**Kick-off: myoelectric right hand on a below-elbow socket**

Our fitting workshop sees adults who have lost the right hand and part of the forearm. They want four powered fingers and a powered thumb, worked by muscle signals, for cups, handles and keys. We plan 150 a year, each fitted to one wearer.

**Given by the wearer and the clinic**
- Residual limb: ends 120 mm beyond the elbow axis; 51 x 67 mm near the elbow, 40 x 48 mm near its end. Every limb is scanned.
- Elbow axis to middle fingertip: 410 ± 10 mm, to match the other arm.
- Upper arm: 230 to 260 mm round.
- Two dry electrodes, 27 x 18 x 9.5 mm, 5 V.
- Medical adaptor, 12 V, 1 A, 3.5 x 1.35 mm plug.

**Targets**
- Mass up to 1 kg. Palm up to 90 mm wide without the thumb, elbow up to 125 mm, for sleeves.
- Thumb and index tips open at least 90 mm.
- Lifts and holds 0.5 kg on each fingertip. Side pinch of 15 N.
- Each digit closes within 1.5 s, unloaded.
- A grip holds without draining the battery. With a flat battery, the other hand can open it with no more than 50 N at a fingertip. A knock must not break a finger.
- Wrist turns at least 160 degrees by hand and holds against 1.5 N m.
- Elbow free from 0 to 115 degrees; 5 N m at either end of its travel does no damage.
- A 16-hour day with 300 grips on one charge. The hand can't move while it charges.

**Use**
- Sweat, dust and splashes, but no immersion. What touches skin must pass ISO 10993.
- No wire outside. The hand comes off for service without disturbing the limb's fit.

The wearer has a sound left hand and may use it to set the grip. Processes and suppliers are open.

## Design

**Where five motors can go**

The limb ends 120 mm beyond the elbow. With a hand 180 mm long and the wrist 232 mm from the elbow axis, about 110 mm of forearm is left in front of the limb. That is where battery and power electronics belong. The hand itself must house five drives.

My first thought is to put the motors in the palm and pull the fingers by tendons. The thumb's base takes the thumb side of the palm, which leaves about 35 mm of width. Five 10 mm motors need 50 mm, so they would lie in two layers and push out the controller. A tendon also only pulls, and its return spring would eat grip force. So each digit carries its own motor in its first segment, 16 mm wide at 18 mm pitch. Two screws under the covers hold it, so it comes off as a unit.

**Holding without current**

A purely planetary drive can be pushed back, so it needs current to hold. Five stalled motors take 5 x 0.98 = 4.9 A, which empties a 2 Ah pack in 24 minutes. I choose a worm in line with the motor. It walks round a wheel fixed to the knuckle block. At module 0.6 and 7 mm pitch diameter its lead angle is 4.9 degrees, and it passes on only about 27% when nearly dry, so the load can't drive it back. With fresh grease the thread alone locks only above a friction of 0.6 / 7 x cos 20° = 0.08, so holding is to be tested in that state too.

The gearhead gives 0.14 N m at stall and 385 rpm unloaded. Through 28 teeth that makes 0.14 x 28 x 0.27, or about 1.05 N m, and 385 / 28 = 13.75 rpm, or 82 degrees a second. The thumb has a slower head: 1.4 N m and 60 degrees a second.

A locked worm alone would take every knock on its teeth and trap a grip when the battery is flat. So the wheel sits on a tolerance ring, which slips first. The thumb's has 14 waves and slips at 2.2 N m. With that ring a closed little finger would take 48 N to open, and 4% of friction would use up the 50 N allowed. So a finger's ring has 10 waves, which makes 2.2 x 10 / 14 = 1.6 N m. The wheel is a whole ring, so it may slip to any position and mesh with fresh teeth. A finger's stall puts 1.05 N m / 8.4 mm = 125 N on the teeth. The thumb's ring lets 2.2 N m / 8.4 mm = 262 N through before it slips; whether the teeth bear that has to be worked out. I take phosphor bronze for the wheel and hardened 420 steel for the worm, and throat the wheel so that they touch along a line.

**Curling the outer joint**

Two links run side by side from studs on the knuckle block to a crank in the outer segment. They push and pull, and turn the middle joint 99 degrees while the knuckle turns 90. The price is torque, because one motor works both joints. With 0.5 kg on an open fingertip the levers are 82 mm at the knuckle and 32 mm at the middle joint, which turn at nearly equal rates: 4.9 N x 114 mm = 0.56 N m, or 0.6 with the finger's own weight. The stall torque covers that. It is a little over the 0.55 N m that the winding allows for one second in ten, so repeated lifts at full load need a longer pause. Holding costs nothing.

With 50 N on a bent fingertip the links' lever is 3.3 mm, so they pull about 500 N between them. From the links to the middle pin that load stays in metal: stainless links, a 7075 crank and hardened pins. Two bronze bushes then press it into the nylon first segment, with 250 N / 14 mm² = 18 MPa at each. The nylon segments are potted round bushes and crank in a jig, with 0.2 mm of epoxy, so no printed hole has to be a fit.

**A thumb for two grips**

A sixth motor could swing the thumb, but the wearer has a sound hand. The thumb turns 66 degrees on a 6 mm shoulder screw, between a stop for the opposed grip and one for the side pinch. A ball clicks in at each. Five disc springs in series give the friction, so wear changes it slowly. The thumb's link studs sit lower than the fingers', so its tip curls little. In the side pinch, at about 5 degrees of flexion, 15 N needs 15 x (75 + 0.65 x 27) mm = 1.4 N m. That is about the stall torque.

**Wrist and harness**

A hollow aluminium hub turns in the forearm's ring on an acetal bush. A nut and a disc spring set the friction, and a pin in an arc slot ends the turn at 180 degrees. The harness passes through a 9.6 mm bore and lies in a loose coil inside the ring. The coil takes the twist and pays out when the hand is drawn off. Four screws and two plugs free the hand.

**Hanging it on a short limb**

A pin lock at the limb's end would take the length that the battery needs. Instead, a cup closed all round the limb carries the load, and side links join it to a padded cuff above the elbow. The links turn on 8 mm pivots, and a 3 mm pin in each link's slot stops them at -15 and 130 degrees. If one side takes all of the 5 N m, the pin sees 5,000 / 9 = 556 N and the 14 x 2 mm link about 78 MPa. Pivot and pin sit in a 7075 plate on each wing, because nylon wouldn't hold a pressed pin under that force.

**Making 150, each one different**

The inner socket follows a scan, so no mould can serve it. At 150 a year the shell, covers and segments don't justify moulds either. All are sintered in PA12; most walls of shell and covers are 2 to 2.5 mm thick. The inner socket stays unpainted, so no paint has to be proved against the limb. Blocks, brackets and chassis are milled from 7075; bushes and plugs are turned; links and washers are laser-cut. The fingertips are compression-moulded silicone, pulled over a barbed peg. The covers of the rocker and the charging socket are moulded the same way.

**Power**

The pack is two lithium cells, 7.4 V and 2,000 mAh, good for 6 A. It slides out sideways behind a screwed hatch. The main MOSFET conducts only while the rocker and the charging socket's own switch are both closed, so a plug in the socket turns the hand off. The 12 V lead has a connector series of its own and can't mate with a 5 V socket. Each motor's lead runs under its motor, then beside the knuckle block into the palm.

**Assembly and service**

Each digit is built and set on the bench. Swivel, wrist and controller go on the chassis, then the palm cover, the digits and the back cover. The shell gets switch and charging socket with their covers, battery, hinge plates and inner socket, then the cuff. Last, the power board is plugged in outside the shell, screwed in, and the wrist ring is closed over the coil.

**Check against the brief**

- Mass: estimated at 830 g against 1 kg; to be weighed.
- Length: 232 + 180 = 412 mm, met. Palm: 78 mm over its knobs, met. Elbow: 113 mm over the caps, met.
- Opening: the index tip stands 13 mm above the wrist's axis and the thumb tip 95 mm below, so 108 mm, met.
- 0.5 kg per fingertip: met, with the longer pause noted above.
- Side pinch: 15 N by calculation with no reserve; to be tested. A warm winding or a low pack already takes it below 15 N, so the thumb needs a slower gearhead, for which its 1.1 s leaves room, and a ring to match.
- Closing: 90 / 82 = 1.1 s for fingers and 65 / 60 = 1.1 s for the thumb, met.
- Opening by the other hand: 1.6 N m is about 14 N at an open fingertip, 29 N at a fully closed long finger and 48 x 1.6 / 2.2 = 35 N at the closed little finger. The thumb's 2.2 N m is 2,200 / 92.6 = 24 N in the side pinch. Met by calculation, with 15 N left for joint friction; to be tested, as are knocks. Whether a finger's ring still holds when a freshly greased drive stalls has to be measured, and the thumb's too: 2.2 / 1.4 is hardly more reserve than 1.6 / 1.05. No ring gives way to a knock from the side or against the open stop; what block and segment bear there must be calculated.
- Wrist: 180 degrees, met. Friction is estimated at 1.9 N m; to be tested.
- Elbow: -15 to 130 degrees, met. The link's bar bears 5 N m, but its eye keeps only 3.15 mm between pivot and slot, and the stress there is still to be worked out. I estimate 220 MPa in the hinge plate, so the joint is to be tested.
- Battery: 300 cycles of 2.2 s at a full 4.9 A take 900 mAh, and 50 mA of electronics takes 800 mAh in 16 hours. That is 1,700 of 2,000 mAh, met with a new pack; one that has lost a sixth of its capacity no longer does it and must be replaced.
- Off while charging: met. No outside wires: missed at the knuckles, where each motor's lead lies between the segment's ears but open on the gripping side. A thin silicone gaiter must cover it there. Its folds have to be worked out: the ears leave 1.7 mm on each side of the block, the links run there too, and a finger turns 90 degrees. The thumb's has to lie slack in the side pinch, which has no torque to spare; how much torque the gaiters cost is to be tested. Hand removable with the socket in place: met.
- Electrodes: 27 x 18 mm in pockets of 27.4 x 18.4 mm, met. Adaptor: the socket is made for its 3.5 x 1.35 mm plug, met.
- Limb: the cup's inside follows the given sizes, met. Upper arm: the pad fits 245 mm; the strap's range is to be tested.
- ISO 10993: to be tested.
- Sweat, dust and splashes: to be tested, and a weak spot. Foam frames round the electrodes are there to stop sweat, and the knuckles' gaiters must also keep dust off the gears. The hand has no seals, only greased gears. So both circuit boards and the motors' tags are coated against water, the boards with their sockets masked, and the plugs are packed with grease. The rocker and the charging socket open to the outside, so each has a silicone cover. Glue doesn't hold on silicone, so the rocker's is pulled over the switch's flange before the switch snaps in. Its lip then lies shut in a groove under the flange, and the rocker is worked through it. The charging socket's is a cap with a 1.7 mm rim, squeezed into the 1.4 mm gap round the flange. It has no peg, which would work the socket's switch and turn the hand off. It comes off whole, so spares go in the box.

Three more weaknesses stay open. The digits' only feedback is motor current; how gently they can hold a cup with it is to be tested. With the thumb opposed, the index can meet it about 7 degrees before its own end, and the stall cut-off must stop it there. The two electrode plugs are alike; a swap exchanges open and close, which shows when the gains are set. One of them must get a plug of its own, so that they can't be swapped.

**Open points**

The model that follows still lacks this, and it holds up the release:
- covered leads at the knuckles
- a torque reserve for the side pinch
- electrode plugs that differ

design.py (build123d, millimetres) builds the pieces and their assembly, and ends with product, the parts list, where each made piece names the folder of its shop programs. Its other words: bodies: what moves as one, the first standing still; joins: how the copies of a body hold; joints: a tree, each at 0 in the pose drawn; stops: copies that meet at the end of a range; loops: pins that close a linkage; couples: gears, screws, belts and cables; followers: pushed along until they touch; cables: drawn only; order: each copy with the way it comes from, and how far; show: about six seconds of the product at work; stands: false if it is held, hung or bolted down; mounted: what a wall, door or bench holds; yearly: how many are made in a year; spec: the ratings, loads, sizes and flows of such a product; drives: what moves each axis; tools: tool points with their payload. Part 1 of 4:

FILE: design.py
"""Myoelectric right hand on a below-elbow socket: four worm-driven fingers, a driven thumb that swings by hand, a friction wrist and an arm cuff."""
import functools
import math
from bisect import bisect
from itertools import accumulate

from build123d import *


# The arm's frame: origin at the wrist, X toward the fingers, Y toward the thumb side, Z out of the back of the hand.
ROLL = 14
AXIS_HEIGHT = 38.1

# Digits
FINGERS = {"index": (86.5, 27, -0.5), "middle": (87.5, 9, 5.5), "ring": (85.5, -9, 5.5), "little": (81.5, -27, -0.5)}  # knuckle axes
FLEX = {"index": 2.5, "middle": 7.5, "ring": 8.5, "little": 4.5, "thumb": -9}
OPEN, CLOSED, OVERRUN = {"finger": -10, "thumb": -45}, {"finger": 80, "thumb": 20}, 0.5  # the tips open 108 mm and close round an 82 mm mug; metal stops lie just past each end of the travel
FIRST_L, MIDDLE_Z = 52, 11.2  # the middle axis, from the knuckle axis
FINGER_W = 16
KNUCKLE_PIN, MIDDLE_PIN, LINK_PIN, LINK_PIN_L, STOP_PIN, STOP_PIN_L = 3, 3, 2, 10, 3, 8
RUN, BOND, LEAD_IN = 0.05, 0.02, 0.3  # play of a running fit; gap for retaining compound; chamfer at the mouth of a bore
METAL_PRESS, POTTING = 0.02, 0.2  # grip of a dowel in metal; epoxy round a bush or crank that a jig holds in a sintered piece, so that no sintered hole is a fit
CLEAR, HEAD_ROOM, SINK = {2: 2.2, 2.5: 2.7, 3: 3.4, 4: 4.3}, {2: 4.4, 2.5: 4.9, 3: 5.8, 4: 8}, {2.5: 5.6, 3: 6.72}  # holes for screws, by thread
PRINT_PLAY, INSERT_L = 0.3, 4  # round what slides into a sintered piece; length of its threaded inserts
FIRST_ROWS = [(-12, -7.9, 7.9, -16, 19, (3.5, 3.5, 8), 11.6), (0, -8, 8, -16, 19.2, (3.5, 3.5, 8), 11.6), (6, -8, 8, -15, 19.2, (3.5, 3.5, 8), 11.6),
              (12, -8, 8, -7, 19.1, (3.5, 3.5, 7), 11.6), (19, -7.6, 7.6, -2.6, 18.7, (3.5, 3.5, 5), 11.6), (32, -7.2, 7.2, 2.4, 18.4, (3.5, 3.5, 5), 11.6),
              (45, -7.7, 7.7, 3.4, 18.4, (3.5, 3.5, 5), 11.6), (FIRST_L, -8, 8, 3.6, 18.2, (4, 4, 5), 11.6), (60, -7.8, 7.8, 4.1, 18, (4, 4, 5), 11.6)]
EAR_R, EAR_GAP, CHEEK_R, TONGUE_W, HUB_R = 10, 11.2, 6, 10.1, 6.4  # the ears stand out past wheel, stop and lead, so that what is gripped bears on them
FORK_X, FORK_R, BEAD_R = FIRST_L - 3.7, 2.5, 0.6  # the mouth of the fork on the segment's back, its corners and its bead
SHELL_SCREW_X, SHELL_SCREW_Z = -3.8, 19
OUTER = {"long": (24.5, 20, 0, "large"), "little": (20.5, 20, 0, "small"), "thumb": (18, 25, 85, "small")}  # length to the cap, fixed bend, its turn toward the little finger, cap
OUTER_OF = {"index": "long", "middle": "long", "ring": "long", "little": "little", "thumb": "thumb"}
BEND_L = 9  # the fixed bend is spread over this length
CAPS = {"large": (20, 6.8, 6.6), "small": (17, 5.9, 5.7)}  # length, half width, half depth
NAIL_FROM, NAIL_DEPTH = 0.6, 0.45  # share of the cap's length; step at the nail's root
CORE_WALL, CORE_BARB, CORE_NECK = 2.8, 0.8, 5

# Worm drive
MODULE, TEETH, WORM_D, PRESSURE_ANGLE, BACKLASH = 0.6, 28, 7, 20, 0.03
LEAD = math.pi * MODULE
CENTRES = (MODULE * TEETH + WORM_D) / 2
WORM_L, JOURNAL_D, FRONT_JOURNAL_L, REAR_JOURNAL_L, WORM_BORE, WORM_BORE_L = 6, 3.95, 2.8, 3, 2.7, 5.3
THRUST_D, THRUST_X = 5.4, 3.5  # the worm's two collars, which run on the bronze
WHEEL_W, WHEEL_D, WHEEL_BORE, WHEEL_HUB_D, WHEEL_ROOM = 5, 18.4, 12, 11, 9.5
PITCH_R, THROAT_D, TIP_PLAY = MODULE * TEETH / 2, 6, 0.1  # the hollow in the wheel's rim; room under the worm's crest
SLIP_T, SLIP_WAVES, SLIP_WAVE_W, SLIP_GAP = 0.2, {"finger": 10, "thumb": 14}, 1.2, 8  # the tolerance ring between hub and wheel slips at 1.6 N m in a finger, 2.2 N m in the thumb: a knock folds the digit, and the other hand can open it
BUSH_D, BUSH_FLANGE_D, BUSH_FLANGE_T, BUSH_LEAD_IN = 5, 6.4, 0.5, 0.2
CHAMBER_D, PILOT_PLAY, PLUG_D, PLUG_PITCH, PLUG_THREAD_L, PLUG_NOSE_D, PLUG_NOSE_L, PLUG_SLOT = 8.6, 0.03, 10, 0.5, 2.8, 6.2, 1.6, 1
MOTOR_D, MOTOR_L, GEARHEAD_L, MOTOR_X = 10, 37, 13, 6.5  # a coreless motor 10 x 24 behind two planetary stages
SHAFT_D, SHAFT_FLATS, SHAFT_L, SHAFT_PLAY, FLATS_PLAY = 2.5, 1.8, 8, 0.1, 0.04
MOTOR_OHMS = 7.2
MOTOR_TAG, MOTOR_TAG_PITCH = (1.2, 0.3, 1.5), 1.5  # width, thickness, length
WALL_X = THRUST_X + BUSH_FLANGE_T

# Gear bracket
BRACKET_X, BRACKET_W, BRACKET_TOP, BRACKET_SHOULDER, BRACKET_RIDGE = (-11, 12), 13.8, 17.9, 14.2, 6.4
LUG_R, LUG_GAP, LUG_BORE, LUG_FLANGE_D, CEILING_Z = 4, 10.2, 4.2, 5.5, 5.9
POCKETS, POCKET_Z, POCKET_R = {"links": (14, LUG_GAP), "wheel": (15.7, 5.4)}, 8.7, 1.35  # length and width
LANE_X, LANE_Y, LANE_W = 6.2, 4.35, 1.5  # the links' ways under the motor's socket
PLUG_TAP_L, PLUG_DRILL_L, SET_SCREW_X = 3.1, 3.9, 9.3

# Knuckle block and coupling links
BLOCK_W, BLOCK_L, NOSE_R, NECK_R, SLOT_PLAY = 7.8, 31.5, 5.7, 2.2, 0.1
BLOCK_Z = {"finger": (-2, 3.7), "thumb": (-13.5, -8.5)}  # the shank; the thumb's is cranked, so that it can open wide
BLOCK_SCREWS, GUSSET_X = {"finger": (-21.5, -28), "thumb": (-17, -23)}, {"finger": -13.5, "thumb": -8}
OPEN_STOP_X, SPUR_X, SPUR_W = -7, (5, 8.4), 2  # the two stops, seen from the gear bracket that meets them
KEY_R, KEY_ANGLE = 3.9, 150  # the pin that keeps the wheel's hub from turning
ANCHOR_R, ANCHOR_ANGLE = 6, {"finger": 56, "thumb": 28}  # the links' studs on the block; the thumb's lie near dead centre, so that its tip curls little and presses hard
STUD_D, STUD_EDGE, LOBE_R = 3, 0.2, 2.2
CRANK_R, CRANK_ANGLE, MIDDLE_OPEN = 5.6, -33, {"finger": 8, "thumb": 12}  # their pin in the crank; the middle joint's angle in the open hand
CRANK_W, CRANK_BOSS_D, CRANK_HUB_R, CRANK_EYE_R, CRANK_HORN = 7.7, 4.6, 3, 1.8, (5, 1)  # the crank's three round corners key it in the outer segment
LINK_T, LINK_W, LINK_EYE_R, LINK_Y = 1, 3, (2.3, 2), 4
LINK_BOW = [(6, -0.8), (42, -1.6)]  # the links dip under the motor
GROOVE_Y, GROOVE_Z = (3.8, 5.2), 7.2
WIRE_D, WIRE_W, WIRE_Y, WIRE_Z, WIRE_TURN = 1, 2.2, -4.6, (-3.1, 5.9), (12, 31)  # the motor's lead runs under the motor, ramps down between these X and crosses to the side of the block

# Hand body
HAND_ROWS = [(0.3, -23.5, 23.5, -23.5, 23.5, (2, 2, 2), 0), (6, -24.5, 26, -23.7, 23.3, (2, 2, 2.2), -1), (14, -27, 30.5, -22.5, 23, (2, 2, 2.7), -3),
             (26, -31.5, 34, -19, 23, (2, 2.1, 3), -3), (42, -35.5, 36.5, -15.5, 24, (2.1, 2.5, 3.3), -2), (58, -37.5, 37.5, -12.8, 26, (2.3, 3.5, 3.6), -1),
             (70, -38, 37.5, -11.5, 28, (2.5, 4.2, 3.6), -0.5), (80, -38, 37.5, -10.5, 29, (2.5, 4.2, 3.6), -0.5)]
FRONT = [(64.5, -42), (66, -27), (67, -19), (70, -9), (73, 9), (72, 27), (69.5, 42)]  # the knuckle line, seen from the back of the hand
RIM_R = 1.7  # the rolled edges of the back (1) and the palm (-1)
RIM = {1: [(69.8, 36.4, -1), (69.9, 35.9, 7), (70.3, 33.9, 13.2), (70.9, 30.1, 18.5), (71.9, 21.8, 24), (72.3, 9.7, 27), (71.3, 0, 27.4), (68.6, -11.3, 27), (66, -20.8, 25.9),
           (65.2, -28.9, 23.5), (64.8, -34.1, 19), (64.5, -36.6, 10.5), (64.4, -36.9, -1)],
       -1: [(69.3, 36.4, 4), (69.3, 36.2, -3), (69.8, 33.5, -7), (71.2, 26, -9.3), (72.2, 10, -10.2), (69.3, -9, -10.5), (66.1, -20, -10.5), (65.3, -28, -9.5), (64.7, -34.3, -7),
            (64.4, -36.7, -3), (64.4, -36.9, 4)]}
HUMPS, HUMP_L, HUMP_NOSE = [((70.2, 32, 18.1), 3), ((71.8, 8.8, 27.8), 2.8), ((66.8, -15.6, 26.8), 2.4), ((64.2, -36.2, 19), 3.2)], 20, 2.1  # knobs on the back's rim: place and radius
COVER_WALL, SEAM_Z, LIP_H, WINDOW_L = 2, 1.5, 1.5, 20
COVER_SCREWS, COVER_SEAT_Z, COVER_BOSS_R = [(15.3, -15), (44, -27), (62, 0)], -8.5, 3.1
SCOOP_AT, SCOOP_L, SCOOP_R, SCOOP_EDGE, SCOOP_WALL = (58, 43, 0), 27, 10.8, 2, 1.2  # room for the thumb's knuckle and for its ear as it closes in the key grip

# Chassis
PLATE_Z, PAD_W, PAD_RIB, RIB_L, GROOVE_W = (-6.5, -2.5), 10.6, 1, 26.5, BLOCK_W + 0.06
PLATE = [(6, -13.5), (12, -19), (30, -27.5), (44, -31.5), (63.2, -32.3), (64.4, -19), (67, -11), (70, 9), (69, 30.7), (51, 30.7), (51, 1.3), (21, 1.3), (21, 13.5), (6, 13.5)]
REAR_WALL_X, REAR_WALL_W, CHASSIS_Z, CABLE_SLOT_W = (6, 12), 27, (-15, 8), 8
REAR_LUG_X, REAR_LUG_Y, REAR_LUG_R = (15, 21), 7, 7
FRONT_LUG_X, FRONT_LUG_R, INSIDE_R = (51, 63), 5, 3.2

# Controller
BOARD_AT, BOARD_L, BOARD_W, BOARD_T, BOARD_R, POST_D = (36, -9.5, 1), 35, 25, 1.2, 2, 4.6
BOARD_HOLES = [(x, y) for x in (-14, 14) for y in (-8.5, 8.5)]
MOTOR_SOCKETS = {"index": (8.9, 3, 0), "middle": (14.2, -3, -90), "ring": (8.9, -3, 0), "little": (8.9, -9, 0), "thumb": (8.9, 9, 0)}  # x, y and angle
SIGNAL_SOCKET, SUPPLY_SOCKET, HALL_AT = (-8, 9.1, 0), (-9.2, 0, 180), (-3, 10)
SOCKETS = {"motor": (3.2, 4.25, 4.2, 5.7), "signal": (3.2, 6.75, 4.2, 5.7), "electrode": (3.4, 5.5, 5.5, 6.5), "charger": (2.9, 5, 4.25, 6.25), "switch": (3.4, 4.25, 5.5, 6.5),
           "supply": (2, 8, 7.6, 8.6), "pack": (2, 12, 7.6, 8.6)}  # Molex PicoBlade and Pico-Lock, JST SH: depth, width, height, mated height
UPRIGHT = ("motor", "signal")  # the others lie on their board, and open toward their angle

# Power board, across the forearm behind the wrist
POWER_X, POWER_BOSS_D, POWER_INSERT_L = -26, 6, 3
COIL_R, COIL_X, COIL_PITCH, COIL_HOOK_R, COIL_BEND_R = 14.2, -15, 1.7, 6.8, 4.5  # the harness's service coil in the wrist ring's skirt
POWER_OUTLINE, POWER_HOLES = [(-10.5, -13.5), (14.5, -13.5), (19.5, -5), (19.5, 5), (16.5, 12.2), (-10.5, 12.2)], [(-7.6, -10.6), (16.4, 0)]
POWER_SOCKETS = [("pack", -2.5, 8.1, 90), ("supply", -5.6, -2.1, 0), ("signal", 11, -2.1, 0), ("electrode", 12.4, 9.45, 90), ("electrode", 10.7, -10.75, -90),
                 ("charger", 4, -10.6, -90), ("switch", -2.1, -10.75, -90)]  # the 12 V charging lead has a series of its own, so it mates with no 5 V socket

# Thumb base
SWING_AT, SWING_RANGE, THUMB_PLANE = (19, -8), (0, 66), -160  # it clicks in against a stop at each end: opposed, and for the key grip
THUMB_AT, THUMB_YAW = (55, 1.5, 24), 6  # its knuckle, from the swing axis; it closes against index and middle finger
SWING_PIN_D, SWING_PIN_L, SWING_HEAD_D, SWING_HEAD_L, SWING_THREAD_L, SWING_NECK_L = 6, 30, 10, 4.5, 9.5, 2.4  # ISO 7379
SWIVEL_D, SWIVEL_BOSS_D, SWIVEL_X, SWIVEL_TAP_L = 25, 14, (23.3, 42, 50.4), 5.7
SHOULDER_SEAT, SPRING_COUNT, SPRING_FITTED, CUP_PLAY = 2.5, 5, 0.63, 0.2  # the screw seats hard; five springs in series press 260 N, of which 0.1 of wear takes 7%
DETENT_R, DETENT_ANGLE, STOP_ANGLE, DIMPLE_D, STOP_SLOT_W, STOP_SLOT_DEPTH, SWING_STOP_L = 9, 90, 180, 2, 3.2, 2, 16
DRUM_R, DRUM_X, DRUM_EDGE = 17, (21.4, 50.6), 1.5
DRUM_SCREW, MAGNET_AT, THUMB_WIRE_X, NOTCH_X, NOTCH_ARC = (36, 115), (33, 156), 46.5, 43.5, (48, 136)  # x and angle; the lead's plug passes the notch
HOOD_ROWS = [(-33.5, -13.4, 11, -17, 9, (3, 4, 3), -9), (-20, -13.3, 11, -17, 13, (3.5, 5.5, 4), -6), (-13, -12.8, 11, -17, 16.3, (4.5, 7.5, 4), -3),
             (-6, -12.2, 11, -17, 17.5, (6, 10, 4), 0), (8, -11.7, 11, -14, 18, (8, 10, 4), 3)]
HOOD_SIDE = [(-40, -17), (-9, -17), (-4, -4), (3, 8), (3, 25), (-40, 25)]
TAIL_SWEEP_R, HOOD_SCREW_X, HOOD_FLOOR = 21.3, -28.5, 3.5
SWING_SPRING, WRIST_SPRING = (12.5, 6.2, 0.5, 0.85), (31.5, 16.3, 0.8, 1.85)  # DIN 2093: outside, inside, thickness, free height
WASHER_M6 = (12, 6.4, 1.6)  # outside, inside, thickness
PLUNGER_D, PLUNGER_L, PLUNGER_BALL, PLUNGER_STROKE = 4, 9, 2.5, 0.8

# Wrist
COLLAR_D, COLLAR_X, COLLAR_EDGE = 50, (-7, -0.5), 2.5
SKIRT_D, SKIRT_BORE, SKIRT_X, WEB_X = 44, 34, -19, (-8, -1)
HUB_D, HUB_T, PILOT_BORE, PILOT_L, SPIGOT_D, SPIGOT_L, SPIGOT_FLATS, HUB_BORE = 42, 6, 14, 2, 16, 17, 14.6, 11.5
HUB_SCREW_R, HUB_SCREW_ANGLES, HUB_SEAT, WRIST_TRAVEL = 11.8, (20, 160, 270), 3.2, 180
CABLE_BUSH_BORE, CABLE_BUSH_D, CABLE_BUSH_FLANGE = 9.6, 11.4, (13.5, 1)  # both plugs of the wrist harness pass through it
PILOT_DEPTH = PILOT_L + CABLE_BUSH_FLANGE[1] + 0.2  # the bush's flange is shut in between hub and chassis
WRIST_BUSH_D, FRICTION_D, FRICTION_BORE, FRICTION_T, NUT_AF, NUT_T, SPRING_SET = 18, 32, 31, 1, 19, 2.5, 0.2
WRIST_PLAY, WRIST_PRESS = 0.08, 0.06  # the hub's play in the fitted bush; the bush's grip in the ring, by which its bore closes
RING_SCREW_X, RING_SCREW_ANGLES, RING_HEAD_R, WRIST_SLOT_DEPTH = -13.5, (45, 135, 225, 315), 24.3, 2.4  # the screws end inside the skirt's wall, clear of the harness

# Forearm
ARM_ROWS = [(-255, -32, 37, -46, 46, (2.3, 2.3, 2.3), 4), (-200, -31, 33, -45, 45, (2.3, 2.3, 2.3), 1), (-160, -30, 28, -43, 43, (2.3, 2.3, 2.3), -1),
            (-115, -28.5, 24, -34, 35.5, (2.2, 2.2, 2.2), -2), (-70, -26.5, 24, -27.5, 29, (2.1, 2.1, 2.1), -1), (-30, -25, 24.5, -25, 25.5, (2, 2, 2), 0.5),
            (-7, -24.5, 24.5, -24.5, 24.5, (2, 2, 2), 0.5)]
LIMB_ROWS = [(-208, -27.5, 28, -35.5, 35.5, (2.2, 2.2, 2.2), 1.5), (-195, -27, 26.5, -33.6, 33.6, (2.2, 2.2, 2.2), 1), (-165, -26, 23.5, -31, 31, (2.2, 2.2, 2.2), -1),
             (-135, -24, 20, -26, 26, (2.1, 2.1, 2.1), -2), (-110, -23.6, 19.3, -24.8, 24.8, (2.1, 2.1, 2.1), -2)]
ARM_WALL, LIMB_WALL, LIMB_DOME, LIMB_RIM, LIMB_RIM_X, LIMB_RIM_Y = 2.5, 2, 20, 3, -205, 12
FLARE_R, FLARE_ANGLE, CREASE_RELIEF, RELIEF_FROM = 6, 70, 26, -135  # the brim rolls away from the skin, and is drawn back only over the elbow's crease
TRIM = [(-116, 40), (-123, 24), (-138, 14.5), (-165, 13), (-195, 19), (-218, 22.5)]  # the shell's window, seen from the side
ELBOW_AT, WING_R, WING_Z, HEEL = (-232, 5), 18, 46, [(-214, -16), (-207, -23), (LIMB_RIM_X, -40)]
HINGE_T, HINGE_EYE_R, HINGE_W, HINGE_L = 3, 14, 11, 28  # a metal plate on each wing carries pivot and stop pin
LIMB_SCREW, LIMB_LAND_Z = (ELBOW_AT[0] + HINGE_L, ELBOW_AT[1]), 41.4
ELECTRODE, ELECTRODE_AT, ELECTRODE_Z, LEG_D, LEG_L, LEG_Z = (27, 18, 9.5), (-180, -2), 29, 3, 3.5, 5.5
ELECTRODE_PAD = (16, 8, 4)  # foam that the shell squeezes by a third
ELECTRODE_BOSS, SEAL_T, SEAL_GRIP, ELECTRODE_WIRE_D = (37, 22, ELECTRODE_Z + LEG_Z + LEG_D / 2), 1.5, 0.8, 1.4  # a closed-cell frame on each boss keeps sweat out of the forearm
PACK, PACK_AT, BAY_WALL, FOAM_T, FOAM_SEAT = (54, 35, 20.5), (-58, 1, 2.5), 1.5, 6, 3  # the foam is squeezed by a third
PACK_END, PACK_SOCKET_Y, CHANNEL_L, CHANNEL_W, WINDOW_Y = PACK_AT[0] - PACK[0] / 2, -8, 7, 13, (2, 14)  # the pack's plug slides out with it in a channel
HATCH_X, HATCH_Y, HATCH_L, HATCH_W, HATCH_SCREW_PITCH, HATCH_SEAT_Y = -60.5, -17.5, 78, 25, 69.4, -21.5
HATCH_SCREWS = (HATCH_X + HATCH_SCREW_PITCH / 2, HATCH_X - HATCH_SCREW_PITCH / 2)
SWITCH_AT, SWITCH_HOLE, PANEL_T = (-101, -2, -29.5), 15, 2
SWITCH_SEAT, JACK_SEAT = 21, 13  # the recesses round both flanges, with room for the silicone covers
SWITCH_LAND, SWITCH_GROOVE = 16, 0.6  # the switch's flange stands on this land; the groove round it takes the cover's lip

# Charging socket
JACK_AT, JACK_PITCH = (-108.5, -26.3, 0), 0.75
JACK_PIN = 1.3  # centre pin
JACK_MOUTH = 3.9  # opening for the plug
JACK_FLANGE = 10.2  # flange diameter
JACK_FLANGE_H = 1.5  # flange height
JACK_NECK = 8  # major diameter of the neck's thread
JACK_FLATS = 7.3  # across the neck's two flats
JACK_LEN = 12  # neck length behind the panel's front
JACK_DEEP = 9  # depth that the plug enters
JACK_PANEL = PANEL_T
JACK_NUT = 10  # nut, across flats
JACK_NUT_H = 2  # nut height
JACK_TAGS = [[0, 0], [0, -2.6], [0, 2.6]]  # solder tags, as [x, y]: centre pin, sleeve, switch
JACK_TAG = [1.6, 0.3, 5]  # tag: width, thickness, length

# Cuff
ELBOW_FLEX, ELBOW_RANGE = 8, (-15, 130)  # the pins stop it at both ends, before the strap meets the socket
CUFF_R, CUFF_WALL, CUFF_S, CUFF_ARC = 46, 3, (66, 94), (70, 290)  # open toward the front of the arm, from where the angles run toward its inner side
STRAP_W, STRAP_T, STRAP_ARC, TAPE_ARC, TAPE_T = 25, 1.5, (-88, 150), (76, 126), 1.2  # the strap ends in a free tab, and takes arms of 220 to 270 mm round
PAD_T, PAD_ARC, RIVET_ANGLE, RIVET_PITCH, RIVET_HOLE, RIVET_ROOM = 4, (71, 289), -80, 12, 3.2, 6.5
BAR_T, BAR_W, BAR_EYE_R, BAR_SCREWS, ELBOW_STOP_R, BAR_SLOT_W, WAVE_GAP, TAB_ARC = 2, 14, 13, (46, 60), 9, 3.4, 0.6, 22
PIVOT_D, PIVOT_L, PIVOT_HEAD_D, PIVOT_HEAD_T, PIVOT_Z = 8, 8.8, 12, 1, 44
ELBOW_CAP_D, ELBOW_CAP_T, ELBOW_HEAD_T = 30, 4.8, 2.2
WAVE_SPRING = (14, 8.2, 0.15, 1.08, 3)  # outside, inside, thickness, free height, waves
ELBOW_STOP = (ELBOW_AT[0] + ELBOW_STOP_R, ELBOW_AT[1])

X, Y, Z = (1, 0, 0), (0, 1, 0), (0, 0, 1)
CUT, KEEP = Mode.SUBTRACT, Mode.INTERSECT
UP = (Align.CENTER, Align.CENTER, Align.MIN)
SIDES = (1, -1)


def polar(radius, angle):
    return radius * math.cos(math.radians(angle)), radius * math.sin(math.radians(angle))


def about(middle, width):
    return middle - width / 2, middle + width / 2


def aim(at, along):
    """A place whose Z points along a direction."""
    return Location(Plane(at, z_dir=along))


def brick(x, y, z, mode=Mode.ADD):
    """A box between three pairs of limits."""
    with Locations(tuple(sum(pair) / 2 for pair in (x, y, z))):
        Box(*(abs(pair[1] - pair[0]) for pair in (x, y, z)), mode=mode)


def rod(at, along, d, length, mode=Mode.ADD):
    """A boss or a hole from a point along a direction."""
    with Locations(aim(at, along)):
        Cylinder(d / 2, length, align=UP, mode=mode)


def bore(at, along, d, length, through=False):
    """A hole with a lead-in at its mouth, or at both ends."""
    rod(at, along, d, length, CUT)
    with Locations(aim(at, along), *[aim(Vector(at) + Vector(along) * length, -Vector(along))] * through):
        Cone(d / 2 + LEAD_IN, d / 2, LEAD_IN, align=UP, mode=CUT)


def sink(at, along, thread):
    """A 90 degree countersink whose mouth lies at a point, with the room over it."""
    head, shank = SINK[thread], CLEAR[thread]
    with Locations(aim(at, along)):
        Cone(head / 2, shank / 2, (head - shank) / 2, align=UP, mode=CUT)
    rod(at, -Vector(along), head, 3, CUT)


def turned(profile):
    """The half section of a turned piece from (radius, z) points."""
    with BuildSketch(Plane.XZ) as half:
        Polygon(*profile, align=None)
    return half.sketch


def band(inner, outer, arc):
    """Part of a ring."""
    with BuildSketch() as ring:
        with BuildLine():
            for radius in (inner, outer):
                CenterArc((0, 0), radius, arc[0], arc[1] - arc[0])
            for angle in arc:
                Line(polar(inner, angle), polar(outer, angle))
        make_face()
    return ring.sketch


def arc_slot(radius, arc, width):
    with BuildSketch() as slot:
        SlotArc(Edge.make_three_point_arc(*(polar(radius, a) for a in (arc[0], sum(arc) / 2, arc[1]))), width)
    return slot.sketch


def section(y0, y1, z0, z1, n, mid, relief=0.0):
    """An outline across X, widest at the height mid. n: how full it is above at +Y, above at -Y and below; 2 is an ellipse. relief draws its +Y side along X."""
    y, half, edges = (y0 + y1) / 2, (y1 - y0) / 2, []
    for high, powers in ((z1 - mid, n[:2]), (z0 - mid, (n[2], n[2]))):
        fine = []
        for k in range(401):
            t, power = k * math.pi / 400, 2 / powers[k > 200]
            fine.append(Vector(relief * max(math.cos(t), 0) ** 3, y + half * math.copysign(abs(math.cos(t)) ** power, math.cos(t)), mid + high * (math.sin(t) ** power if 0 < k < 400 else 0)))
        run = [0, *accumulate((b - a).length for a, b in zip(fine, fine[1:]))]
        spots = [(bisect(run, s := run[-1] * k / 12) - 1, s) for k in range(1, 12)]
        points = [fine[0], *(fine[i] + (fine[i + 1] - fine[i]) * ((s - run[i]) / (run[i + 1] - run[i])) for i, s in spots), fine[-1]]
        ways = [Vector(0, 0, way * high).normalized() * (run[-1] / 12) for way in SIDES]
        edges.append(Edge.make_spline(points, ways, parameters=list(range(13)), scale=False))
    return Wire(edges)


def rounded(row, depth, how):
    """Rows that close an end over a depth, as a "dome" or as a "barrel" about Y."""
    x, y0, y1, z0, z1, n, mid = row
    y, out = (y0 + y1) / 2, []
    for f in (0.12, 0.2, 0.3, 0.4, 0.5, 0.6, 0.7, 0.8, 0.87, 0.93, 0.97, 0.99, 1):
        fy = f if how == "dome" else 1
        out.append((x + depth * (1 - math.sqrt(1 - f * f)), y + (y0 - y) * fy, y + (y1 - y) * fy, mid + (z0 - mid) * f, mid + (z1 - mid) * f, n, mid))
    return out


def even(rows, count):
    """Rows at even steps, on curves that pass through the given ones without overshoot."""
    flat = [(*r[:5], *r[5], r[6]) for r in rows]
    steps = [math.hypot(b[0] - a[0], max(abs(v - u) for u, v in zip(a[1:5], b[1:5]))) for a, b in zip(flat, flat[1:])]
    rates = [[(v - u) / h for u, v in zip(a, b)] for a, b, h in zip(flat, flat[1:], steps)]
    slopes = [rates[0], *([2 * p * q / (p + q) if p * q > 0 else 0 for p, q in zip(a, b)] for a, b in zip(rates, rates[1:])), rates[-1]]
    out = []
    for i in range(count):
        s, k = i * sum(steps) / (count - 1), 0
        while k < len(steps) - 1 and s > steps[k]:
            s, k = s - steps[k], k + 1
        t, h = s / steps[k], steps[k]
        r = [(1 + 2 * t) * (1 - t) ** 2 * a + t * (1 - t) ** 2 * h * p + t * t * (3 - 2 * t) * b + t * t * (t - 1) * h * q for a, b, p, q in zip(flat[k], flat[k + 1], slopes[k], slopes[k + 1])]
        out.append((*r[:5], tuple(r[5:8]), r[8]))
    return out


def skin_rows(rows, wall=0.0, start=None, end=None, count=20):
    """Evenly spaced rows (x, y0, y1, z0, z1, n, mid). start, end: (depth, how) closes that end. With a wall: the room inside, which runs past open ends."""
    if wall:
        near = [(rows[max(k - 1, 0)], rows[min(k + 1, len(rows) - 1)]) for k in range(len(rows))]
        rows = [(r[0], *(r[i] + wall * math.hypot(1, (b[i] - a[i]) / (b[0] - a[0])) * (1 if i % 2 else -1) for i in range(1, 5)), *r[5:]) for r, (a, b) in zip(rows, near)]
    for way, how in ((1, start), (-1, end)):
        first, *rest = rows[::way]
        first = (first[0] + way * (wall if how else -bool(wall)), *first[1:])
        rows = ((rounded(first, way * (how[0] - wall), how[1]) if how else [first]) + rest)[::way]
    return even(rows, count)


def body(rows, wall=0.0, spine=Pos, **ends):
    """A smooth solid through rows."""
    return Solid.make_loft([spine(r[0], 0, 0) * section(*r[1:]) for r in skin_rows(rows, wall, **ends)])


# ---------------------------------------------------------------- the crossed four-bar of a digit

def anchor_at(kind, flex=0):
    """The links' studs in a "finger" or the "thumb", seen from the first segment."""
    return polar(ANCHOR_R, ANCHOR_ANGLE[kind] + flex)


def crank_at(middle):
    x, z = polar(CRANK_R, CRANK_ANGLE - middle)
    return FIRST_L + x, MIDDLE_Z + z


PIN_HOLES = [((0, 0), KNUCKLE_PIN - METAL_PRESS), (polar(KEY_R, KEY_ANGLE), LINK_PIN + BOND)]  # through block and hub
LINK_L = {kind: math.dist(anchor_at(kind, OPEN[kind]), crank_at(MIDDLE_OPEN[kind])) for kind in CLOSED}


def middle_angle(kind, flex):
    """The middle joint's angle that the links give at a knuckle angle."""
    x, z = anchor_at(kind, flex)
    reach = math.dist((x, z), (FIRST_L, MIDDLE_Z))
    corner = math.acos((reach ** 2 + CRANK_R ** 2 - LINK_L[kind] ** 2) / (2 * reach * CRANK_R))
    return CRANK_ANGLE + 180 - math.degrees(math.atan2(MIDDLE_Z - z, FIRST_L - x) + corner)


def outer_spine(kind):
    """Places along an outer segment, which runs straight and then bends."""
    length, bend, aside, _ = OUTER[kind]
    radius = BEND_L / math.radians(bend)

    def spine(s, y=0, z=0):
        turn = bend * min(max((s - length) / BEND_L + 1, 0), 1)
        return Rot(aside, 0, 0) * Pos(min(s, length - BEND_L), 0, -radius) * Rot(0, turn, 0) * Pos(max(s - length, 0), 0, radius) * Rot(-aside, 0, 0) * Pos(0, y, z)
    return spine


# ---------------------------------------------------------------- digit

def block_outline(kind):
    """The gear bracket's flat underside stops on the neck as the digit opens, and on the spur as it closes."""
    low, high = BLOCK_Z[kind]
    met = lambda flex, x, z: Vector(x, z).rotate(Axis.Z, -flex)
    neck = [met(OPEN[kind] - OVERRUN, x, CEILING_Z) for x in (OPEN_STOP_X, BRACKET_X[0])]
    spur = [met(CLOSED[kind] + OVERRUN, x, z) for x, z in ((SPUR_X[1] - 0.5, CEILING_Z - SPUR_W), (SPUR_X[1], CEILING_Z - 0.5), (SPUR_X[1], CEILING_Z), (SPUR_X[0], CEILING_Z))]
    front, back = (math.degrees(math.atan2(p.Y, p.X) + side * math.acos(NOSE_R / p.length)) for p, side in ((spur[-1], 1), (neck[0], -1)))
    slope = neck[1] - neck[0]
    foot = [neck[1], (neck[1].X, high)] if kind == "thumb" else [neck[0] + slope * ((high - neck[0].Y) / slope.Y)]
    with BuildSketch() as side:
        with BuildLine():
            nose = CenterArc((0, 0), NOSE_R, front, (back - front) % 360)
            Polyline(nose @ 1, neck[0], *foot, (-BLOCK_L, high), (-BLOCK_L, low), (GUSSET_X[kind], low), *spur, nose @ 0)
        make_face()
        fillet([v for v in side.vertices() if abs(v.Y - high) < 0.01 and -BLOCK_L < v.X - 1 < 0], NECK_R)
        with Locations(anchor_at(kind)):
            Circle(LOBE_R)
        fillet([v for v in side.vertices() if abs(math.dist((v.X, v.Y), anchor_at(kind)) - LOBE_R) < 0.001 and abs(v.Y - anchor_at(kind)[1]) > 0.001], NECK_R)
    return side.sketch


def studs(at, d):
    """A stud on each side of a piece, as far out as the links reach."""
    end = LINK_Y + LINK_T
    with BuildPart() as pair:
        rod((at[0], -end, at[1]), Y, d, 2 * end)
        chamfer(pair.edges().filter_by(GeomType.CIRCLE), STUD_EDGE)
    return pair.part


def knuckle_block(kind):
    with BuildPart() as block:
        extrude(Plane.XZ * block_outline(kind), BLOCK_W / 2, both=True)
        add(studs(anchor_at(kind), STUD_D - RUN))  # their hard coat takes up half of the play
        brick((-WHEEL_ROOM, 2 * WHEEL_ROOM), about(0, WHEEL_W + SLOT_PLAY), about(0, 4 * WHEEL_ROOM), CUT)
        for (x, z), d in PIN_HOLES:
            bore((x, BLOCK_W / 2, z), (0, -1, 0), d, BLOCK_W)
        with Locations(*[(x, 0, BLOCK_Z[kind][1]) for x in BLOCK_SCREWS[kind]]):
            Hole(CLEAR[2.5] / 2)
        if kind == "thumb":
            with Locations((HOOD_SCREW_X, 0, BLOCK_Z[kind][1])):
                Hole(2.5 / 2)
    return block.part


def make_knuckle_block():
    return knuckle_block("finger")


def make_thumb_block():
    return knuckle_block("thumb")


GAP_R = WORM_D / 2 + MODULE + TIP_PLAY  # the floor of the wheel's gaps, from the worm's axis


def thread_room(radius):
    """Width of the worm's thread at a radius, with the backlash of both gears."""
    return LEAD - groove_width(radius) + 2 * BACKLASH


def gap_section(z):
    """What the worm's thread sweeps out of the wheel at a distance from its middle plane, as the two roll through the mesh. The gap lies on +X."""
    floor, top = CENTRES - math.sqrt(GAP_R ** 2 - z ** 2), WHEEL_D / 2 + 0.1

    def flank(radius, turn, side):
        depth = CENTRES - radius * math.cos(turn)
        along = side * thread_room(math.hypot(depth, z)) / 2 + LEAD * math.atan2(z, depth) / math.tau
        return math.degrees(turn - (radius * math.sin(turn) - along) / PITCH_R)

    def edge(radius, side):
        return Vector(*polar(radius, side * max(side * flank(radius, math.acos(floor / radius) * k / 40, side) for k in range(-40, 41))), z)
    ahead, behind = ([edge(floor + (top - floor) * share, side) for share in (0, 0.1, 0.3, 0.6, 1)] for side in SIDES)
    return Wire([Edge.make_spline(ahead), Edge.make_line(ahead[-1], behind[-1]), Edge.make_spline(behind[::-1]), Edge.make_line(behind[0], ahead[0])])


def make_worm_wheel():
    """Throated, so that the worm bears along a line on two teeth. A whole ring, so that it may slip any way round and then meshes with fresh teeth."""
    gap = Solid.make_loft([gap_section((WHEEL_W + 0.2) * k / 6) for k in range(-3, 4)])
    with BuildPart() as wheel:
        Cylinder(WHEEL_D / 2, WHEEL_W)
        Torus(PITCH_R + MODULE + THROAT_D / 2, THROAT_D / 2, mode=CUT)
        with PolarLocations(0, TEETH, 180 / TEETH):
            add(gap, mode=CUT)
        bore((0, 0, WHEEL_W / 2), (0, 0, -1), WHEEL_BORE, WHEEL_W)
    return wheel.part


def make_wheel_hub():
    with BuildPart() as hub:
        Cylinder(WHEEL_HUB_D / 2, WHEEL_W)
        chamfer(hub.edges().filter_by(GeomType.CIRCLE).sort_by(Axis.Z)[-1], LEAD_IN)
        for at, d in PIN_HOLES:
            with Locations(at):
                Hole(d / 2)
    return hub.part


def make_slip_ring(kind="finger"):
    """A split band whose waves, squeezed as fitted, bear in the wheel's bore."""
    inner, arc = (WHEEL_HUB_D - METAL_PRESS) / 2, (SLIP_GAP / 2, 360 - SLIP_GAP / 2)
    with BuildPart() as ring:
        extrude(band(inner, inner + SLIP_T, arc), WHEEL_W / 2, both=True)
        with BuildSketch():
            with PolarLocations(0, SLIP_WAVES[kind], 180 / SLIP_WAVES[kind]):
                add(band(inner + SLIP_T / 2, (WHEEL_BORE + METAL_PRESS) / 2, about(0, math.degrees(SLIP_WAVE_W / inner))))
        extrude(amount=WHEEL_W / 2 - 2 * LEAD_IN, both=True)
    return ring.part


def shaft_section(play=0.0, flats_play=0.0):
    """The motor's shaft has two flats, which drive the worm by a pure couple."""
    with BuildSketch() as tang:
        Circle((SHAFT_D + play) / 2)
        Rectangle(SHAFT_FLATS + flats_play, 2 * SHAFT_D, mode=KEEP)
    return tang.sketch


def groove_width(radius):
    """Width of the worm's groove at a radius."""
    return LEAD / 2 + BACKLASH + 2 * (radius - WORM_D / 2) * math.tan(math.radians(PRESSURE_ANGLE))


WORM_TIP_R, WORM_ROOT_R = WORM_D / 2 + MODULE, WORM_D / 2 - 1.25 * MODULE
WORM_Z = (-THRUST_X - REAR_JOURNAL_L, THRUST_X + FRONT_JOURNAL_L)


def worm_end(way, stock=0.0):
    """From the end of the front (1) or rear (-1) journal over the collar up to the thread's crest."""
    end, collar, face, journal = WORM_Z[way > 0], way * (THRUST_X + stock), way * WORM_L / 2, JOURNAL_D / 2 + stock
    return [(journal - 0.3, end), (journal, end - 0.3 * way), (journal, collar), (THRUST_D / 2, collar), (THRUST_D / 2, face), (WORM_TIP_R - 0.5, face), (WORM_TIP_R, face - 0.5 * way)]


def make_worm():
    over = WORM_TIP_R + 0.1
    groove = turned([(r, side * groove_width(r) / 2) for r, side in ((WORM_ROOT_R, -1), (over, -1), (over, 1), (WORM_ROOT_R, 1))])
    turn = Solid.sweep(groove.face(), Wire(Edge.make_helix(LEAD, LEAD, WORM_D / 2)), is_frenet=True)
    with BuildPart() as worm:
        revolve(turned([(0, WORM_Z[0]), *worm_end(-1), *worm_end(1)[::-1], (0, WORM_Z[1])]), Axis.Z)
        for k in range(-3, 3):
            add(Pos(0, 0, k * LEAD) * turn, mode=CUT)
        rod((0, 0, WORM_Z[0]), Z, WORM_BORE, WORM_BORE_L, CUT)
        extrude(shaft_section(SHAFT_PLAY, FLATS_PLAY), WORM_Z[1], both=True, mode=CUT)  # the shaft slides in the worm, so the gearhead takes no thrust
    return worm.part


def bush_profile(inside, outside, flange_d, flange_t, length, lead=0.2):
    """A flanged bush: the flange lies below z = 0, the body above."""
    return [(inside / 2, -flange_t), (flange_d / 2, -flange_t), (flange_d / 2, 0), (outside / 2, 0), (outside / 2, length - lead), (outside / 2 - lead, length), (inside / 2, length)]


WORM_BUSH = bush_profile(JOURNAL_D + RUN, BUSH_D + 0.03, BUSH_FLANGE_D, BUSH_FLANGE_T, MOTOR_X - WALL_X - 0.1)
KNUCKLE_BUSH = bush_profile(KNUCKLE_PIN + RUN, LUG_BORE + 0.03, LUG_FLANGE_D, (FINGER_W - BRACKET_W) / 2, (BRACKET_W - LUG_GAP) / 2)
WRIST_BUSH = bush_profile(SPIGOT_D + WRIST_PLAY + WRIST_PRESS, WRIST_BUSH_D + WRIST_PRESS, FRICTION_D, FRICTION_T, WEB_X[1] - WEB_X[0] - 0.3, 0.4)
CABLE_BUSH = bush_profile(CABLE_BUSH_BORE, CABLE_BUSH_D, *CABLE_BUSH_FLANGE, SPIGOT_L + HUB_T + PILOT_L + 0.5)
CABLE_NOSE_L = REAR_WALL_X[1] + 0.5 - HUB_T - PILOT_L  # lines the chassis's wall


def bearing_bush(profile):
    with BuildPart() as bush:
        revolve(turned(profile), Axis.Z)
        chamfer(bush.edges().filter_by(GeomType.CIRCLE).group_by(Axis.Z)[0].sort_by(SortBy.RADIUS)[0], BUSH_LEAD_IN)
    return bush.part


def make_worm_bush():
    return bearing_bush(WORM_BUSH)


def make_knuckle_bush():
    return bearing_bush(KNUCKLE_BUSH)


PLUG_L = -THRUST_X - BRACKET_X[0] - RUN  # it is set to leave the worm that much end play
PLUG_PILOT_R, PLUG_PILOT_Z = (CHAMBER_D - PILOT_PLAY) / 2, PLUG_L - PLUG_NOSE_L  # the pilot centres it in the reamed chamber, the thread only sets it
PLUG_PROFILE = [(PLUG_NOSE_D / 2, PLUG_L), (PLUG_NOSE_D / 2, PLUG_PILOT_Z), (PLUG_PILOT_R - 0.2, PLUG_PILOT_Z), (PLUG_PILOT_R, PLUG_PILOT_Z - 0.2), (PLUG_PILOT_R, PLUG_THREAD_L),
                (PLUG_D / 2 - 0.35, PLUG_THREAD_L), (PLUG_D / 2, PLUG_THREAD_L - 0.35), (PLUG_D / 2, 0.35), (PLUG_D / 2 - 0.35, 0)]
PLUG_BORES = [(JOURNAL_D + RUN, REAR_JOURNAL_L + 0.3), (JOURNAL_D - 0.15, REAR_JOURNAL_L + 0.9)]  # the bearing, and a grease room behind it


def make_thrust_plug():
    with BuildPart() as plug:
        revolve(turned([(0, PLUG_L), *PLUG_PROFILE, (0, 0)]), Axis.Z)
        for d, depth in PLUG_BORES:
            rod((0, 0, PLUG_L), (0, 0, -1), d, depth, CUT)
        chamfer(plug.edges().filter_by(GeomType.CIRCLE).group_by(Axis.Z)[-1].sort_by(SortBy.RADIUS)[0], BUSH_LEAD_IN)
        brick(about(0, 2 * PLUG_D), about(0, PLUG_SLOT), (0, PLUG_SLOT), CUT)
    return plug.part


def bracket_section(play=0.0, bottom=-LUG_R):
    """The gear bracket seen along the finger."""
    half = [(BRACKET_W / 2 + play, bottom), (BRACKET_W / 2 + play, BRACKET_SHOULDER + play), (BRACKET_RIDGE / 2 + 2 * play, BRACKET_TOP)]
    with BuildSketch() as outline:
        Polygon(*half, *[(-y, z) for y, z in half[::-1]], align=None)
    return outline.sketch


def make_gear_bracket():
    rear, front = BRACKET_X
    with BuildPart() as bracket:
        extrude(Plane.YZ.offset(rear) * bracket_section(bottom=CEILING_Z), front - rear, dir=X)
        with BuildSketch(Plane.XZ):  # two lugs under the bar
            Circle(LUG_R)
            Rectangle(2 * LUG_R, CEILING_Z, align=(Align.CENTER, Align.MIN))
        extrude(amount=BRACKET_W / 2, both=True)
        brick((rear, front), about(0, LUG_GAP), (-LUG_R, CEILING_Z), CUT)
        with BuildSketch():
            for size in POCKETS.values():
                RectangleRounded(*size, POCKET_R)
        extrude(amount=POCKET_Z, mode=CUT)
        with BuildSketch():
            for side in SIDES:
                SlotCenterPoint((front, side * LANE_Y), (LANE_X, side * LANE_Y), LANE_W)
        extrude(amount=GROOVE_Z, mode=CUT)
        for d, depth in ((PLUG_D, PLUG_TAP_L), (PLUG_D - PLUG_PITCH, PLUG_DRILL_L), (CHAMBER_D, WALL_X - rear)):
            rod((rear, 0, CENTRES), X, d, depth, CUT)
        bore((WALL_X, 0, CENTRES), X, BUSH_D, front - WALL_X)
        bore((front, 0, CENTRES), (-1, 0, 0), MOTOR_D + RUN, front - MOTOR_X)
        bore((0, BRACKET_W / 2, 0), (0, -1, 0), LUG_BORE, BRACKET_W)
        rod((SET_SCREW_X, 0, CENTRES), Y, 2, BRACKET_W, CUT)
        rod((SHELL_SCREW_X, 0, CENTRES), Z, 2, BRACKET_TOP, CUT)
    return bracket.part


def make_gearmotor():
    wide, thick, long = MOTOR_TAG
    with BuildPart() as motor:
        r = MOTOR_D / 2
        revolve(turned([(SHAFT_D / 2 + 0.02, 0), (r - 0.2, 0), (r, -0.2), (r, -GEARHEAD_L), (r - 0.3, -GEARHEAD_L - 0.3), (r, -GEARHEAD_L - 0.6), (r, 0.5 - MOTOR_L),
                        (r - 0.5, -MOTOR_L), (0, -MOTOR_L), (0, -SHAFT_L), (SHAFT_D / 2 + 0.02, -SHAFT_L)]), Axis.Z)
        for side in SIDES:  # solder tags
            brick(about(side * MOTOR_TAG_PITCH / 2, thick), about(0, wide), (-MOTOR_L - long, -MOTOR_L))
    return motor.part


def make_gearmotor_shaft():
    with BuildPart() as shaft:
        extrude(shaft_section(), SHAFT_L)
        rod((0, 0, 0), (0, 0, -1), SHAFT_D, SHAFT_L - 0.05)
    return shaft.part


LINK_HOLES = {kind: [(0, STUD_D), (length, LINK_PIN + BOND)] for kind, length in LINK_L.items()}


def link_outline(kind):
    with BuildSketch() as link:
        with BuildLine(mode=Mode.PRIVATE) as line:
            FilletPolyline((0, 0), *LINK_BOW, (LINK_L[kind], 0), radius=6)
        SlotArc(line.wire(), LINK_W)
        for x, radius in zip((0, LINK_L[kind]), LINK_EYE_R):
            with Locations((x, 0)):
                Circle(radius)
    return link.sketch


def coupling_link(kind):
    with BuildPart() as link:
        extrude(link_outline(kind), LINK_T)
        for x, d in LINK_HOLES[kind]:
            with Locations((x, 0)):
                Hole(d / 2)
    return link.part


def make_coupling_link():
    return coupling_link("finger")


def make_thumb_link():
    return coupling_link("thumb")


CRANK_HOLES = [((0, 0), MIDDLE_PIN - METAL_PRESS, LINK_Y + LINK_T), (polar(CRANK_R, CRANK_ANGLE), LINK_PIN + RUN, CRANK_W / 2)]  # place, size and half length


def crank_outline(gap=0.0):
    """Hub, eye and horn, and the tangents between them."""
    corners = [(Vector(0, 0), CRANK_HUB_R + gap), (Vector(polar(CRANK_R, CRANK_ANGLE)), CRANK_EYE_R + gap), (Vector(CRANK_HORN), CRANK_EYE_R + gap)]
    sides = []
    for (a, ra), (b, rb) in zip(corners, corners[1:] + corners[:1]):
        out = (b - a).normalized().rotate(Axis.Z, -math.degrees(math.acos((ra - rb) / (b - a).length)))
        sides.append((a + out * ra, b + out * rb))
    with BuildSketch() as outline:
        with BuildLine():
            for (start, end), (onward, _) in zip(sides, sides[1:] + sides[:1]):
                Line(start, end)
                TangentArc(end, onward, tangent=end - start)
        make_face()
    return outline.sketch


def make_crank():
    """Carries both pins of the middle joint, so that the links' pull passes through metal only."""
    with BuildPart() as crank:
        extrude(Plane.XZ * crank_outline(), CRANK_W / 2, both=True)
        add(studs((0, 0), CRANK_BOSS_D))  # they run between the bushes in the cheeks
        for (x, z), d, half in CRANK_HOLES:
            bore((x, half, z), (0, -1, 0), d, 2 * half)
    return crank.part


def fork_mouth(grow=0.0):
    """The opening for the outer segment, seen from the back of the finger."""
    with BuildSketch() as mouth:
        with Locations((FORK_X - grow, 0)):
            RectangleRounded(20, 2 * (GROOVE_Y[1] + grow), FORK_R + grow, align=(Align.MIN, Align.CENTER))
    return mouth.sketch

def make_first_segment():
    rear, front = BRACKET_X
    (low, high), (foot, head), skin = (z - WIRE_W / 2 for z in WIRE_Z), WIRE_TURN, body(FIRST_ROWS)
    with BuildPart() as shell:
        add(skin)
        with BuildSketch(Plane.XZ) as side:  # tail, ear round the knuckle, cheek round the middle axis
            Polygon((rear, CEILING_Z + 0.8), (-EAR_R, 0), polar(EAR_R, -62), (19, -3.2), (FIRST_L - 9, 2), (FIRST_L, MIDDLE_Z - CHEEK_R), (FIRST_L, MIDDLE_Z + CHEEK_R),
                    (FIRST_L - 7, 19.2), (-6, 20), (rear, 15), align=None)
            Circle(EAR_R)
            with Locations((FIRST_L, MIDDLE_Z)):
                Circle(CHEEK_R)
        extrude(amount=FINGER_W, both=True, mode=KEEP)
        with BuildPart():  # the bead round the fork's mouth
            extrude(Plane.XY.offset(MIDDLE_Z + 3) * fork_mouth(2 * BEAD_R), 10)
            add(Pos(0, 0, BEAD_R / 2) * skin, mode=KEEP)
            brick((FORK_X + FORK_R, 2 * FIRST_L), about(0, 2 * FINGER_W), (0, 30), CUT)
        extrude(Plane.YZ.offset(LUG_R + PRINT_PLAY) * bracket_section(PRINT_PLAY / 2, -LUG_R - PRINT_PLAY), 20, dir=(-1, 0, 0), mode=CUT)
        extrude(Plane.YZ * bracket_section(PRINT_PLAY / 2, CEILING_Z - 0.2), front, dir=X, mode=CUT)  # the links' pull seats it on the bracket's front, which lies on two ledges
        brick((rear, front), about(0, EAR_GAP), (-EAR_R - 1, CENTRES), CUT)
        rod((0, 0, CENTRES), X, MOTOR_D + PRINT_PLAY, FIRST_L, CUT)
        with BuildSketch(Plane.XZ):  # the lead's channel, shut toward the palm
            Polygon((0, low), (foot, low), (head, high), (FIRST_L, high), (FIRST_L, CENTRES), (0, CENTRES), align=None)
        extrude(amount=WIRE_W / 2, both=True, mode=CUT)
        brick((0, foot + 5), (WIRE_Y, -WIRE_W / 2), (-EAR_R, low + 2 * WIRE_W), CUT)  # where it turns out to the side
        for side in SIDES:  # the links lie in open grooves
            with BuildSketch(Plane.XZ.offset(side * GROOVE_Y[0])):
                Polygon((0, -EAR_R), (FIRST_L, -EAR_R), (FIRST_L, MIDDLE_Z + 1), (FIRST_L - 4, MIDDLE_Z + 1), (FIRST_L - 14, GROOVE_Z), (0, GROOVE_Z), align=None)
            extrude(amount=side * (GROOVE_Y[1] - GROOVE_Y[0]), mode=CUT)
        with BuildSketch(Plane.XZ):  # the fork
            Polygon((FIRST_L - 10.5, 0), (FIRST_L + 10, 0), (FIRST_L + 10, MIDDLE_Z + 3.4), (FORK_X, MIDDLE_Z + 3.4), (FIRST_L - 6.7, MIDDLE_Z), align=None)
            with Locations((FIRST_L, MIDDLE_Z)):
                Circle(HUB_R + 0.4)
        extrude(amount=GROOVE_Y[1], both=True, mode=CUT)
        extrude(Plane.XY.offset(MIDDLE_Z) * fork_mouth(), 10, mode=CUT)
        rod((0, -FINGER_W, 0), Y, LUG_FLANGE_D + 2 * POTTING, 2 * FINGER_W, CUT)  # ears and cheeks are potted on their four bushes in one jig
        rod((FIRST_L, -FINGER_W, MIDDLE_Z), Y, LUG_BORE + 2 * POTTING, 2 * FINGER_W, CUT)
        for side in SIDES:
            rod((FIRST_L, side * BRACKET_W / 2, MIDDLE_Z), (0, side, 0), LUG_FLANGE_D + 2 * POTTING, FINGER_W, CUT)
        rod((SHELL_SCREW_X, 0, CENTRES), Z, CLEAR[2], 10, CUT)
        rod((SHELL_SCREW_X, 0, SHELL_SCREW_Z), Z, HEAD_ROOM[2], 2, CUT)
    return shell.part


@functools.cache
def tip_core(size):
    """The barbed peg that a cap is pulled over."""
    length, wide, deep = CAPS[size]
    with BuildPart() as core:
        with BuildSketch(Plane.YZ):
            RectangleRounded(2 * (wide - CORE_WALL), 2 * (deep - CORE_WALL), 2)
        extrude(amount=CORE_NECK)
        for x, grow in ((CORE_NECK, CORE_BARB), (0.7 * length, -0.7)):
            with BuildSketch(Plane.YZ.offset(x)):
                RectangleRounded(2 * (wide - CORE_WALL + grow), 2 * (deep - CORE_WALL + grow), 2 + grow)
        loft()
    return core.part


def outer_segment(kind):
    length, _, _, size = OUTER[kind]
    _, wide, deep = CAPS[size]
    spine, full = outer_spine(kind), (4.5, 4.5, 4.5)
    rows = [(-HUB_R, -5.6, 5.6, -HUB_R, HUB_R, full, 0), (6.5, -wide + 0.6, wide - 0.6, -6, (HUB_R + deep) / 2, full, 0),
            (length - BEND_L, -wide + 0.3, wide - 0.3, 0.5 - deep, deep, (4, 4, 3), 0), (length, -wide, wide, -deep, deep, (2.9, 2.9, 2.6), 0)]
    with BuildPart() as outer:
        add(body(rows, start=(HUB_R, "barrel"), spine=spine, count=28))
        add(spine(length) * tip_core(size))
        for side in SIDES:
            with BuildSketch(Plane.XZ.offset(side * TONGUE_W / 2)):  # room for the first segment's cheeks
                Polygon((-9, -9), (12.7, -9), (7.8, 1), (4, 9), (-9, 9), align=None)
            extrude(amount=side * 4, mode=CUT)
            with BuildSketch(Plane.XZ.offset(side * CRANK_W / 2)):  # and for the links
                with Locations(polar(CRANK_R, CRANK_ANGLE)):
                    Circle(LINK_EYE_R[1] + 0.5)
                Polygon((-8, -4), (-8, -10), (13, -10), (13, -8), (6, -1.2), (1.5, -0.9), align=None)
            extrude(amount=side * 4, mode=CUT)
        extrude(Plane.XZ * crank_outline(POTTING), FINGER_W, both=True, mode=CUT)
    return outer.part


def make_outer_segment():
    return outer_segment("long")


def make_little_outer_segment():
    return outer_segment("little")


def make_thumb_outer_segment():
    return outer_segment("thumb")


@functools.cache
def cap_skin(size):
    """A fingertip's outside, with the sunk nail."""
    length, wide, deep = CAPS[size]
    rows = [(0, -wide, wide, -deep, deep, (2.9, 2.9, 2.6), 0), (0.3 * length, -wide - 0.1, wide + 0.1, -deep, deep - 0.1, (2.6, 2.6, 2.4), 0),
            (length, -wide + 0.3, wide - 0.3, 0.3 - deep, deep - 0.8, (2.4, 2.4, 2.2), 0)]
    skin = body(rows, end=(0.5 * length, "dome"))
    root, tip, half = NAIL_FROM * length, 0.93 * length, 0.6 * wide
    with BuildPart() as nail:
        with BuildSketch():
            with BuildLine():
                ThreePointArc((root + 0.8, -half), (root, 0), (root + 0.8, half))
                Spline((root + 0.8, half), (0.84 * length, 0.72 * half), (tip, 0), (0.84 * length, -0.72 * half), (root + 0.8, -half))
            make_face()
        extrude(amount=2 * deep)
        add(Pos(0, 0, -NAIL_DEPTH) * skin, mode=CUT)
    return skin - nail.part


def tip_cap(size):
    with BuildPart() as cap:
        add(cap_skin(size))
        add(tip_core(size), mode=CUT)
    return cap.part


def make_fingertip_cap():
    return tip_cap("large")


def make_small_fingertip_cap():
    return tip_cap("small")


# ---------------------------------------------------------------- thumb base

SWING = Pos(0, *SWING_AT) * Rot(THUMB_PLANE, 0, 0)  # X is the swing axis, Z points out toward the thumb
THUMB_BLOCK = Pos(*THUMB_AT) * Rot(0, 0, THUMB_YAW)  # in the swing's frame


def round_swing(x, radius, angle):
    """A point in the swing's frame, by its angle from the hand's Y."""
    return Vector(x, *polar(radius, angle - THUMB_PLANE))


SWIVEL_PROFILE = [(SWIVEL_BOSS_D / 2, SWIVEL_X[2]), (SWIVEL_BOSS_D / 2, SWIVEL_X[1]), (SWIVEL_D / 2 - 0.5, SWIVEL_X[1]), (SWIVEL_D / 2, SWIVEL_X[1] - 0.5),
                  (SWIVEL_D / 2, SWIVEL_X[0] + 0.5), (SWIVEL_D / 2 - 0.5, SWIVEL_X[0])]
SWING_SLOT = tuple(STOP_ANGLE - THUMB_PLANE - a for a in SWING_RANGE[::-1])
DIMPLES = [round_swing(SWIVEL_X[0], DETENT_R, DETENT_ANGLE - a) for a in (0, SWING_RANGE[1])]


SHOULDER_X = FRONT_LUG_X[0] + SHOULDER_SEAT
SPRINGS_X, WASHER_X = SHOULDER_X - SWING_PIN_L, FRONT_LUG_X[0] - WASHER_M6[2]
SWIVEL_CUPS = [(SWING_SPRING[0] + CUP_PLAY, SPRINGS_X + SPRING_COUNT * SPRING_FITTED - SWIVEL_X[0]), (WASHER_M6[0] + CUP_PLAY, SWIVEL_X[2] - WASHER_X)]  # hold springs and washer captive
SWIVEL_SCREWS = [tuple((THUMB_BLOCK * Pos(x, 0, BLOCK_Z["thumb"][0])).position) for x in BLOCK_SCREWS["thumb"]]
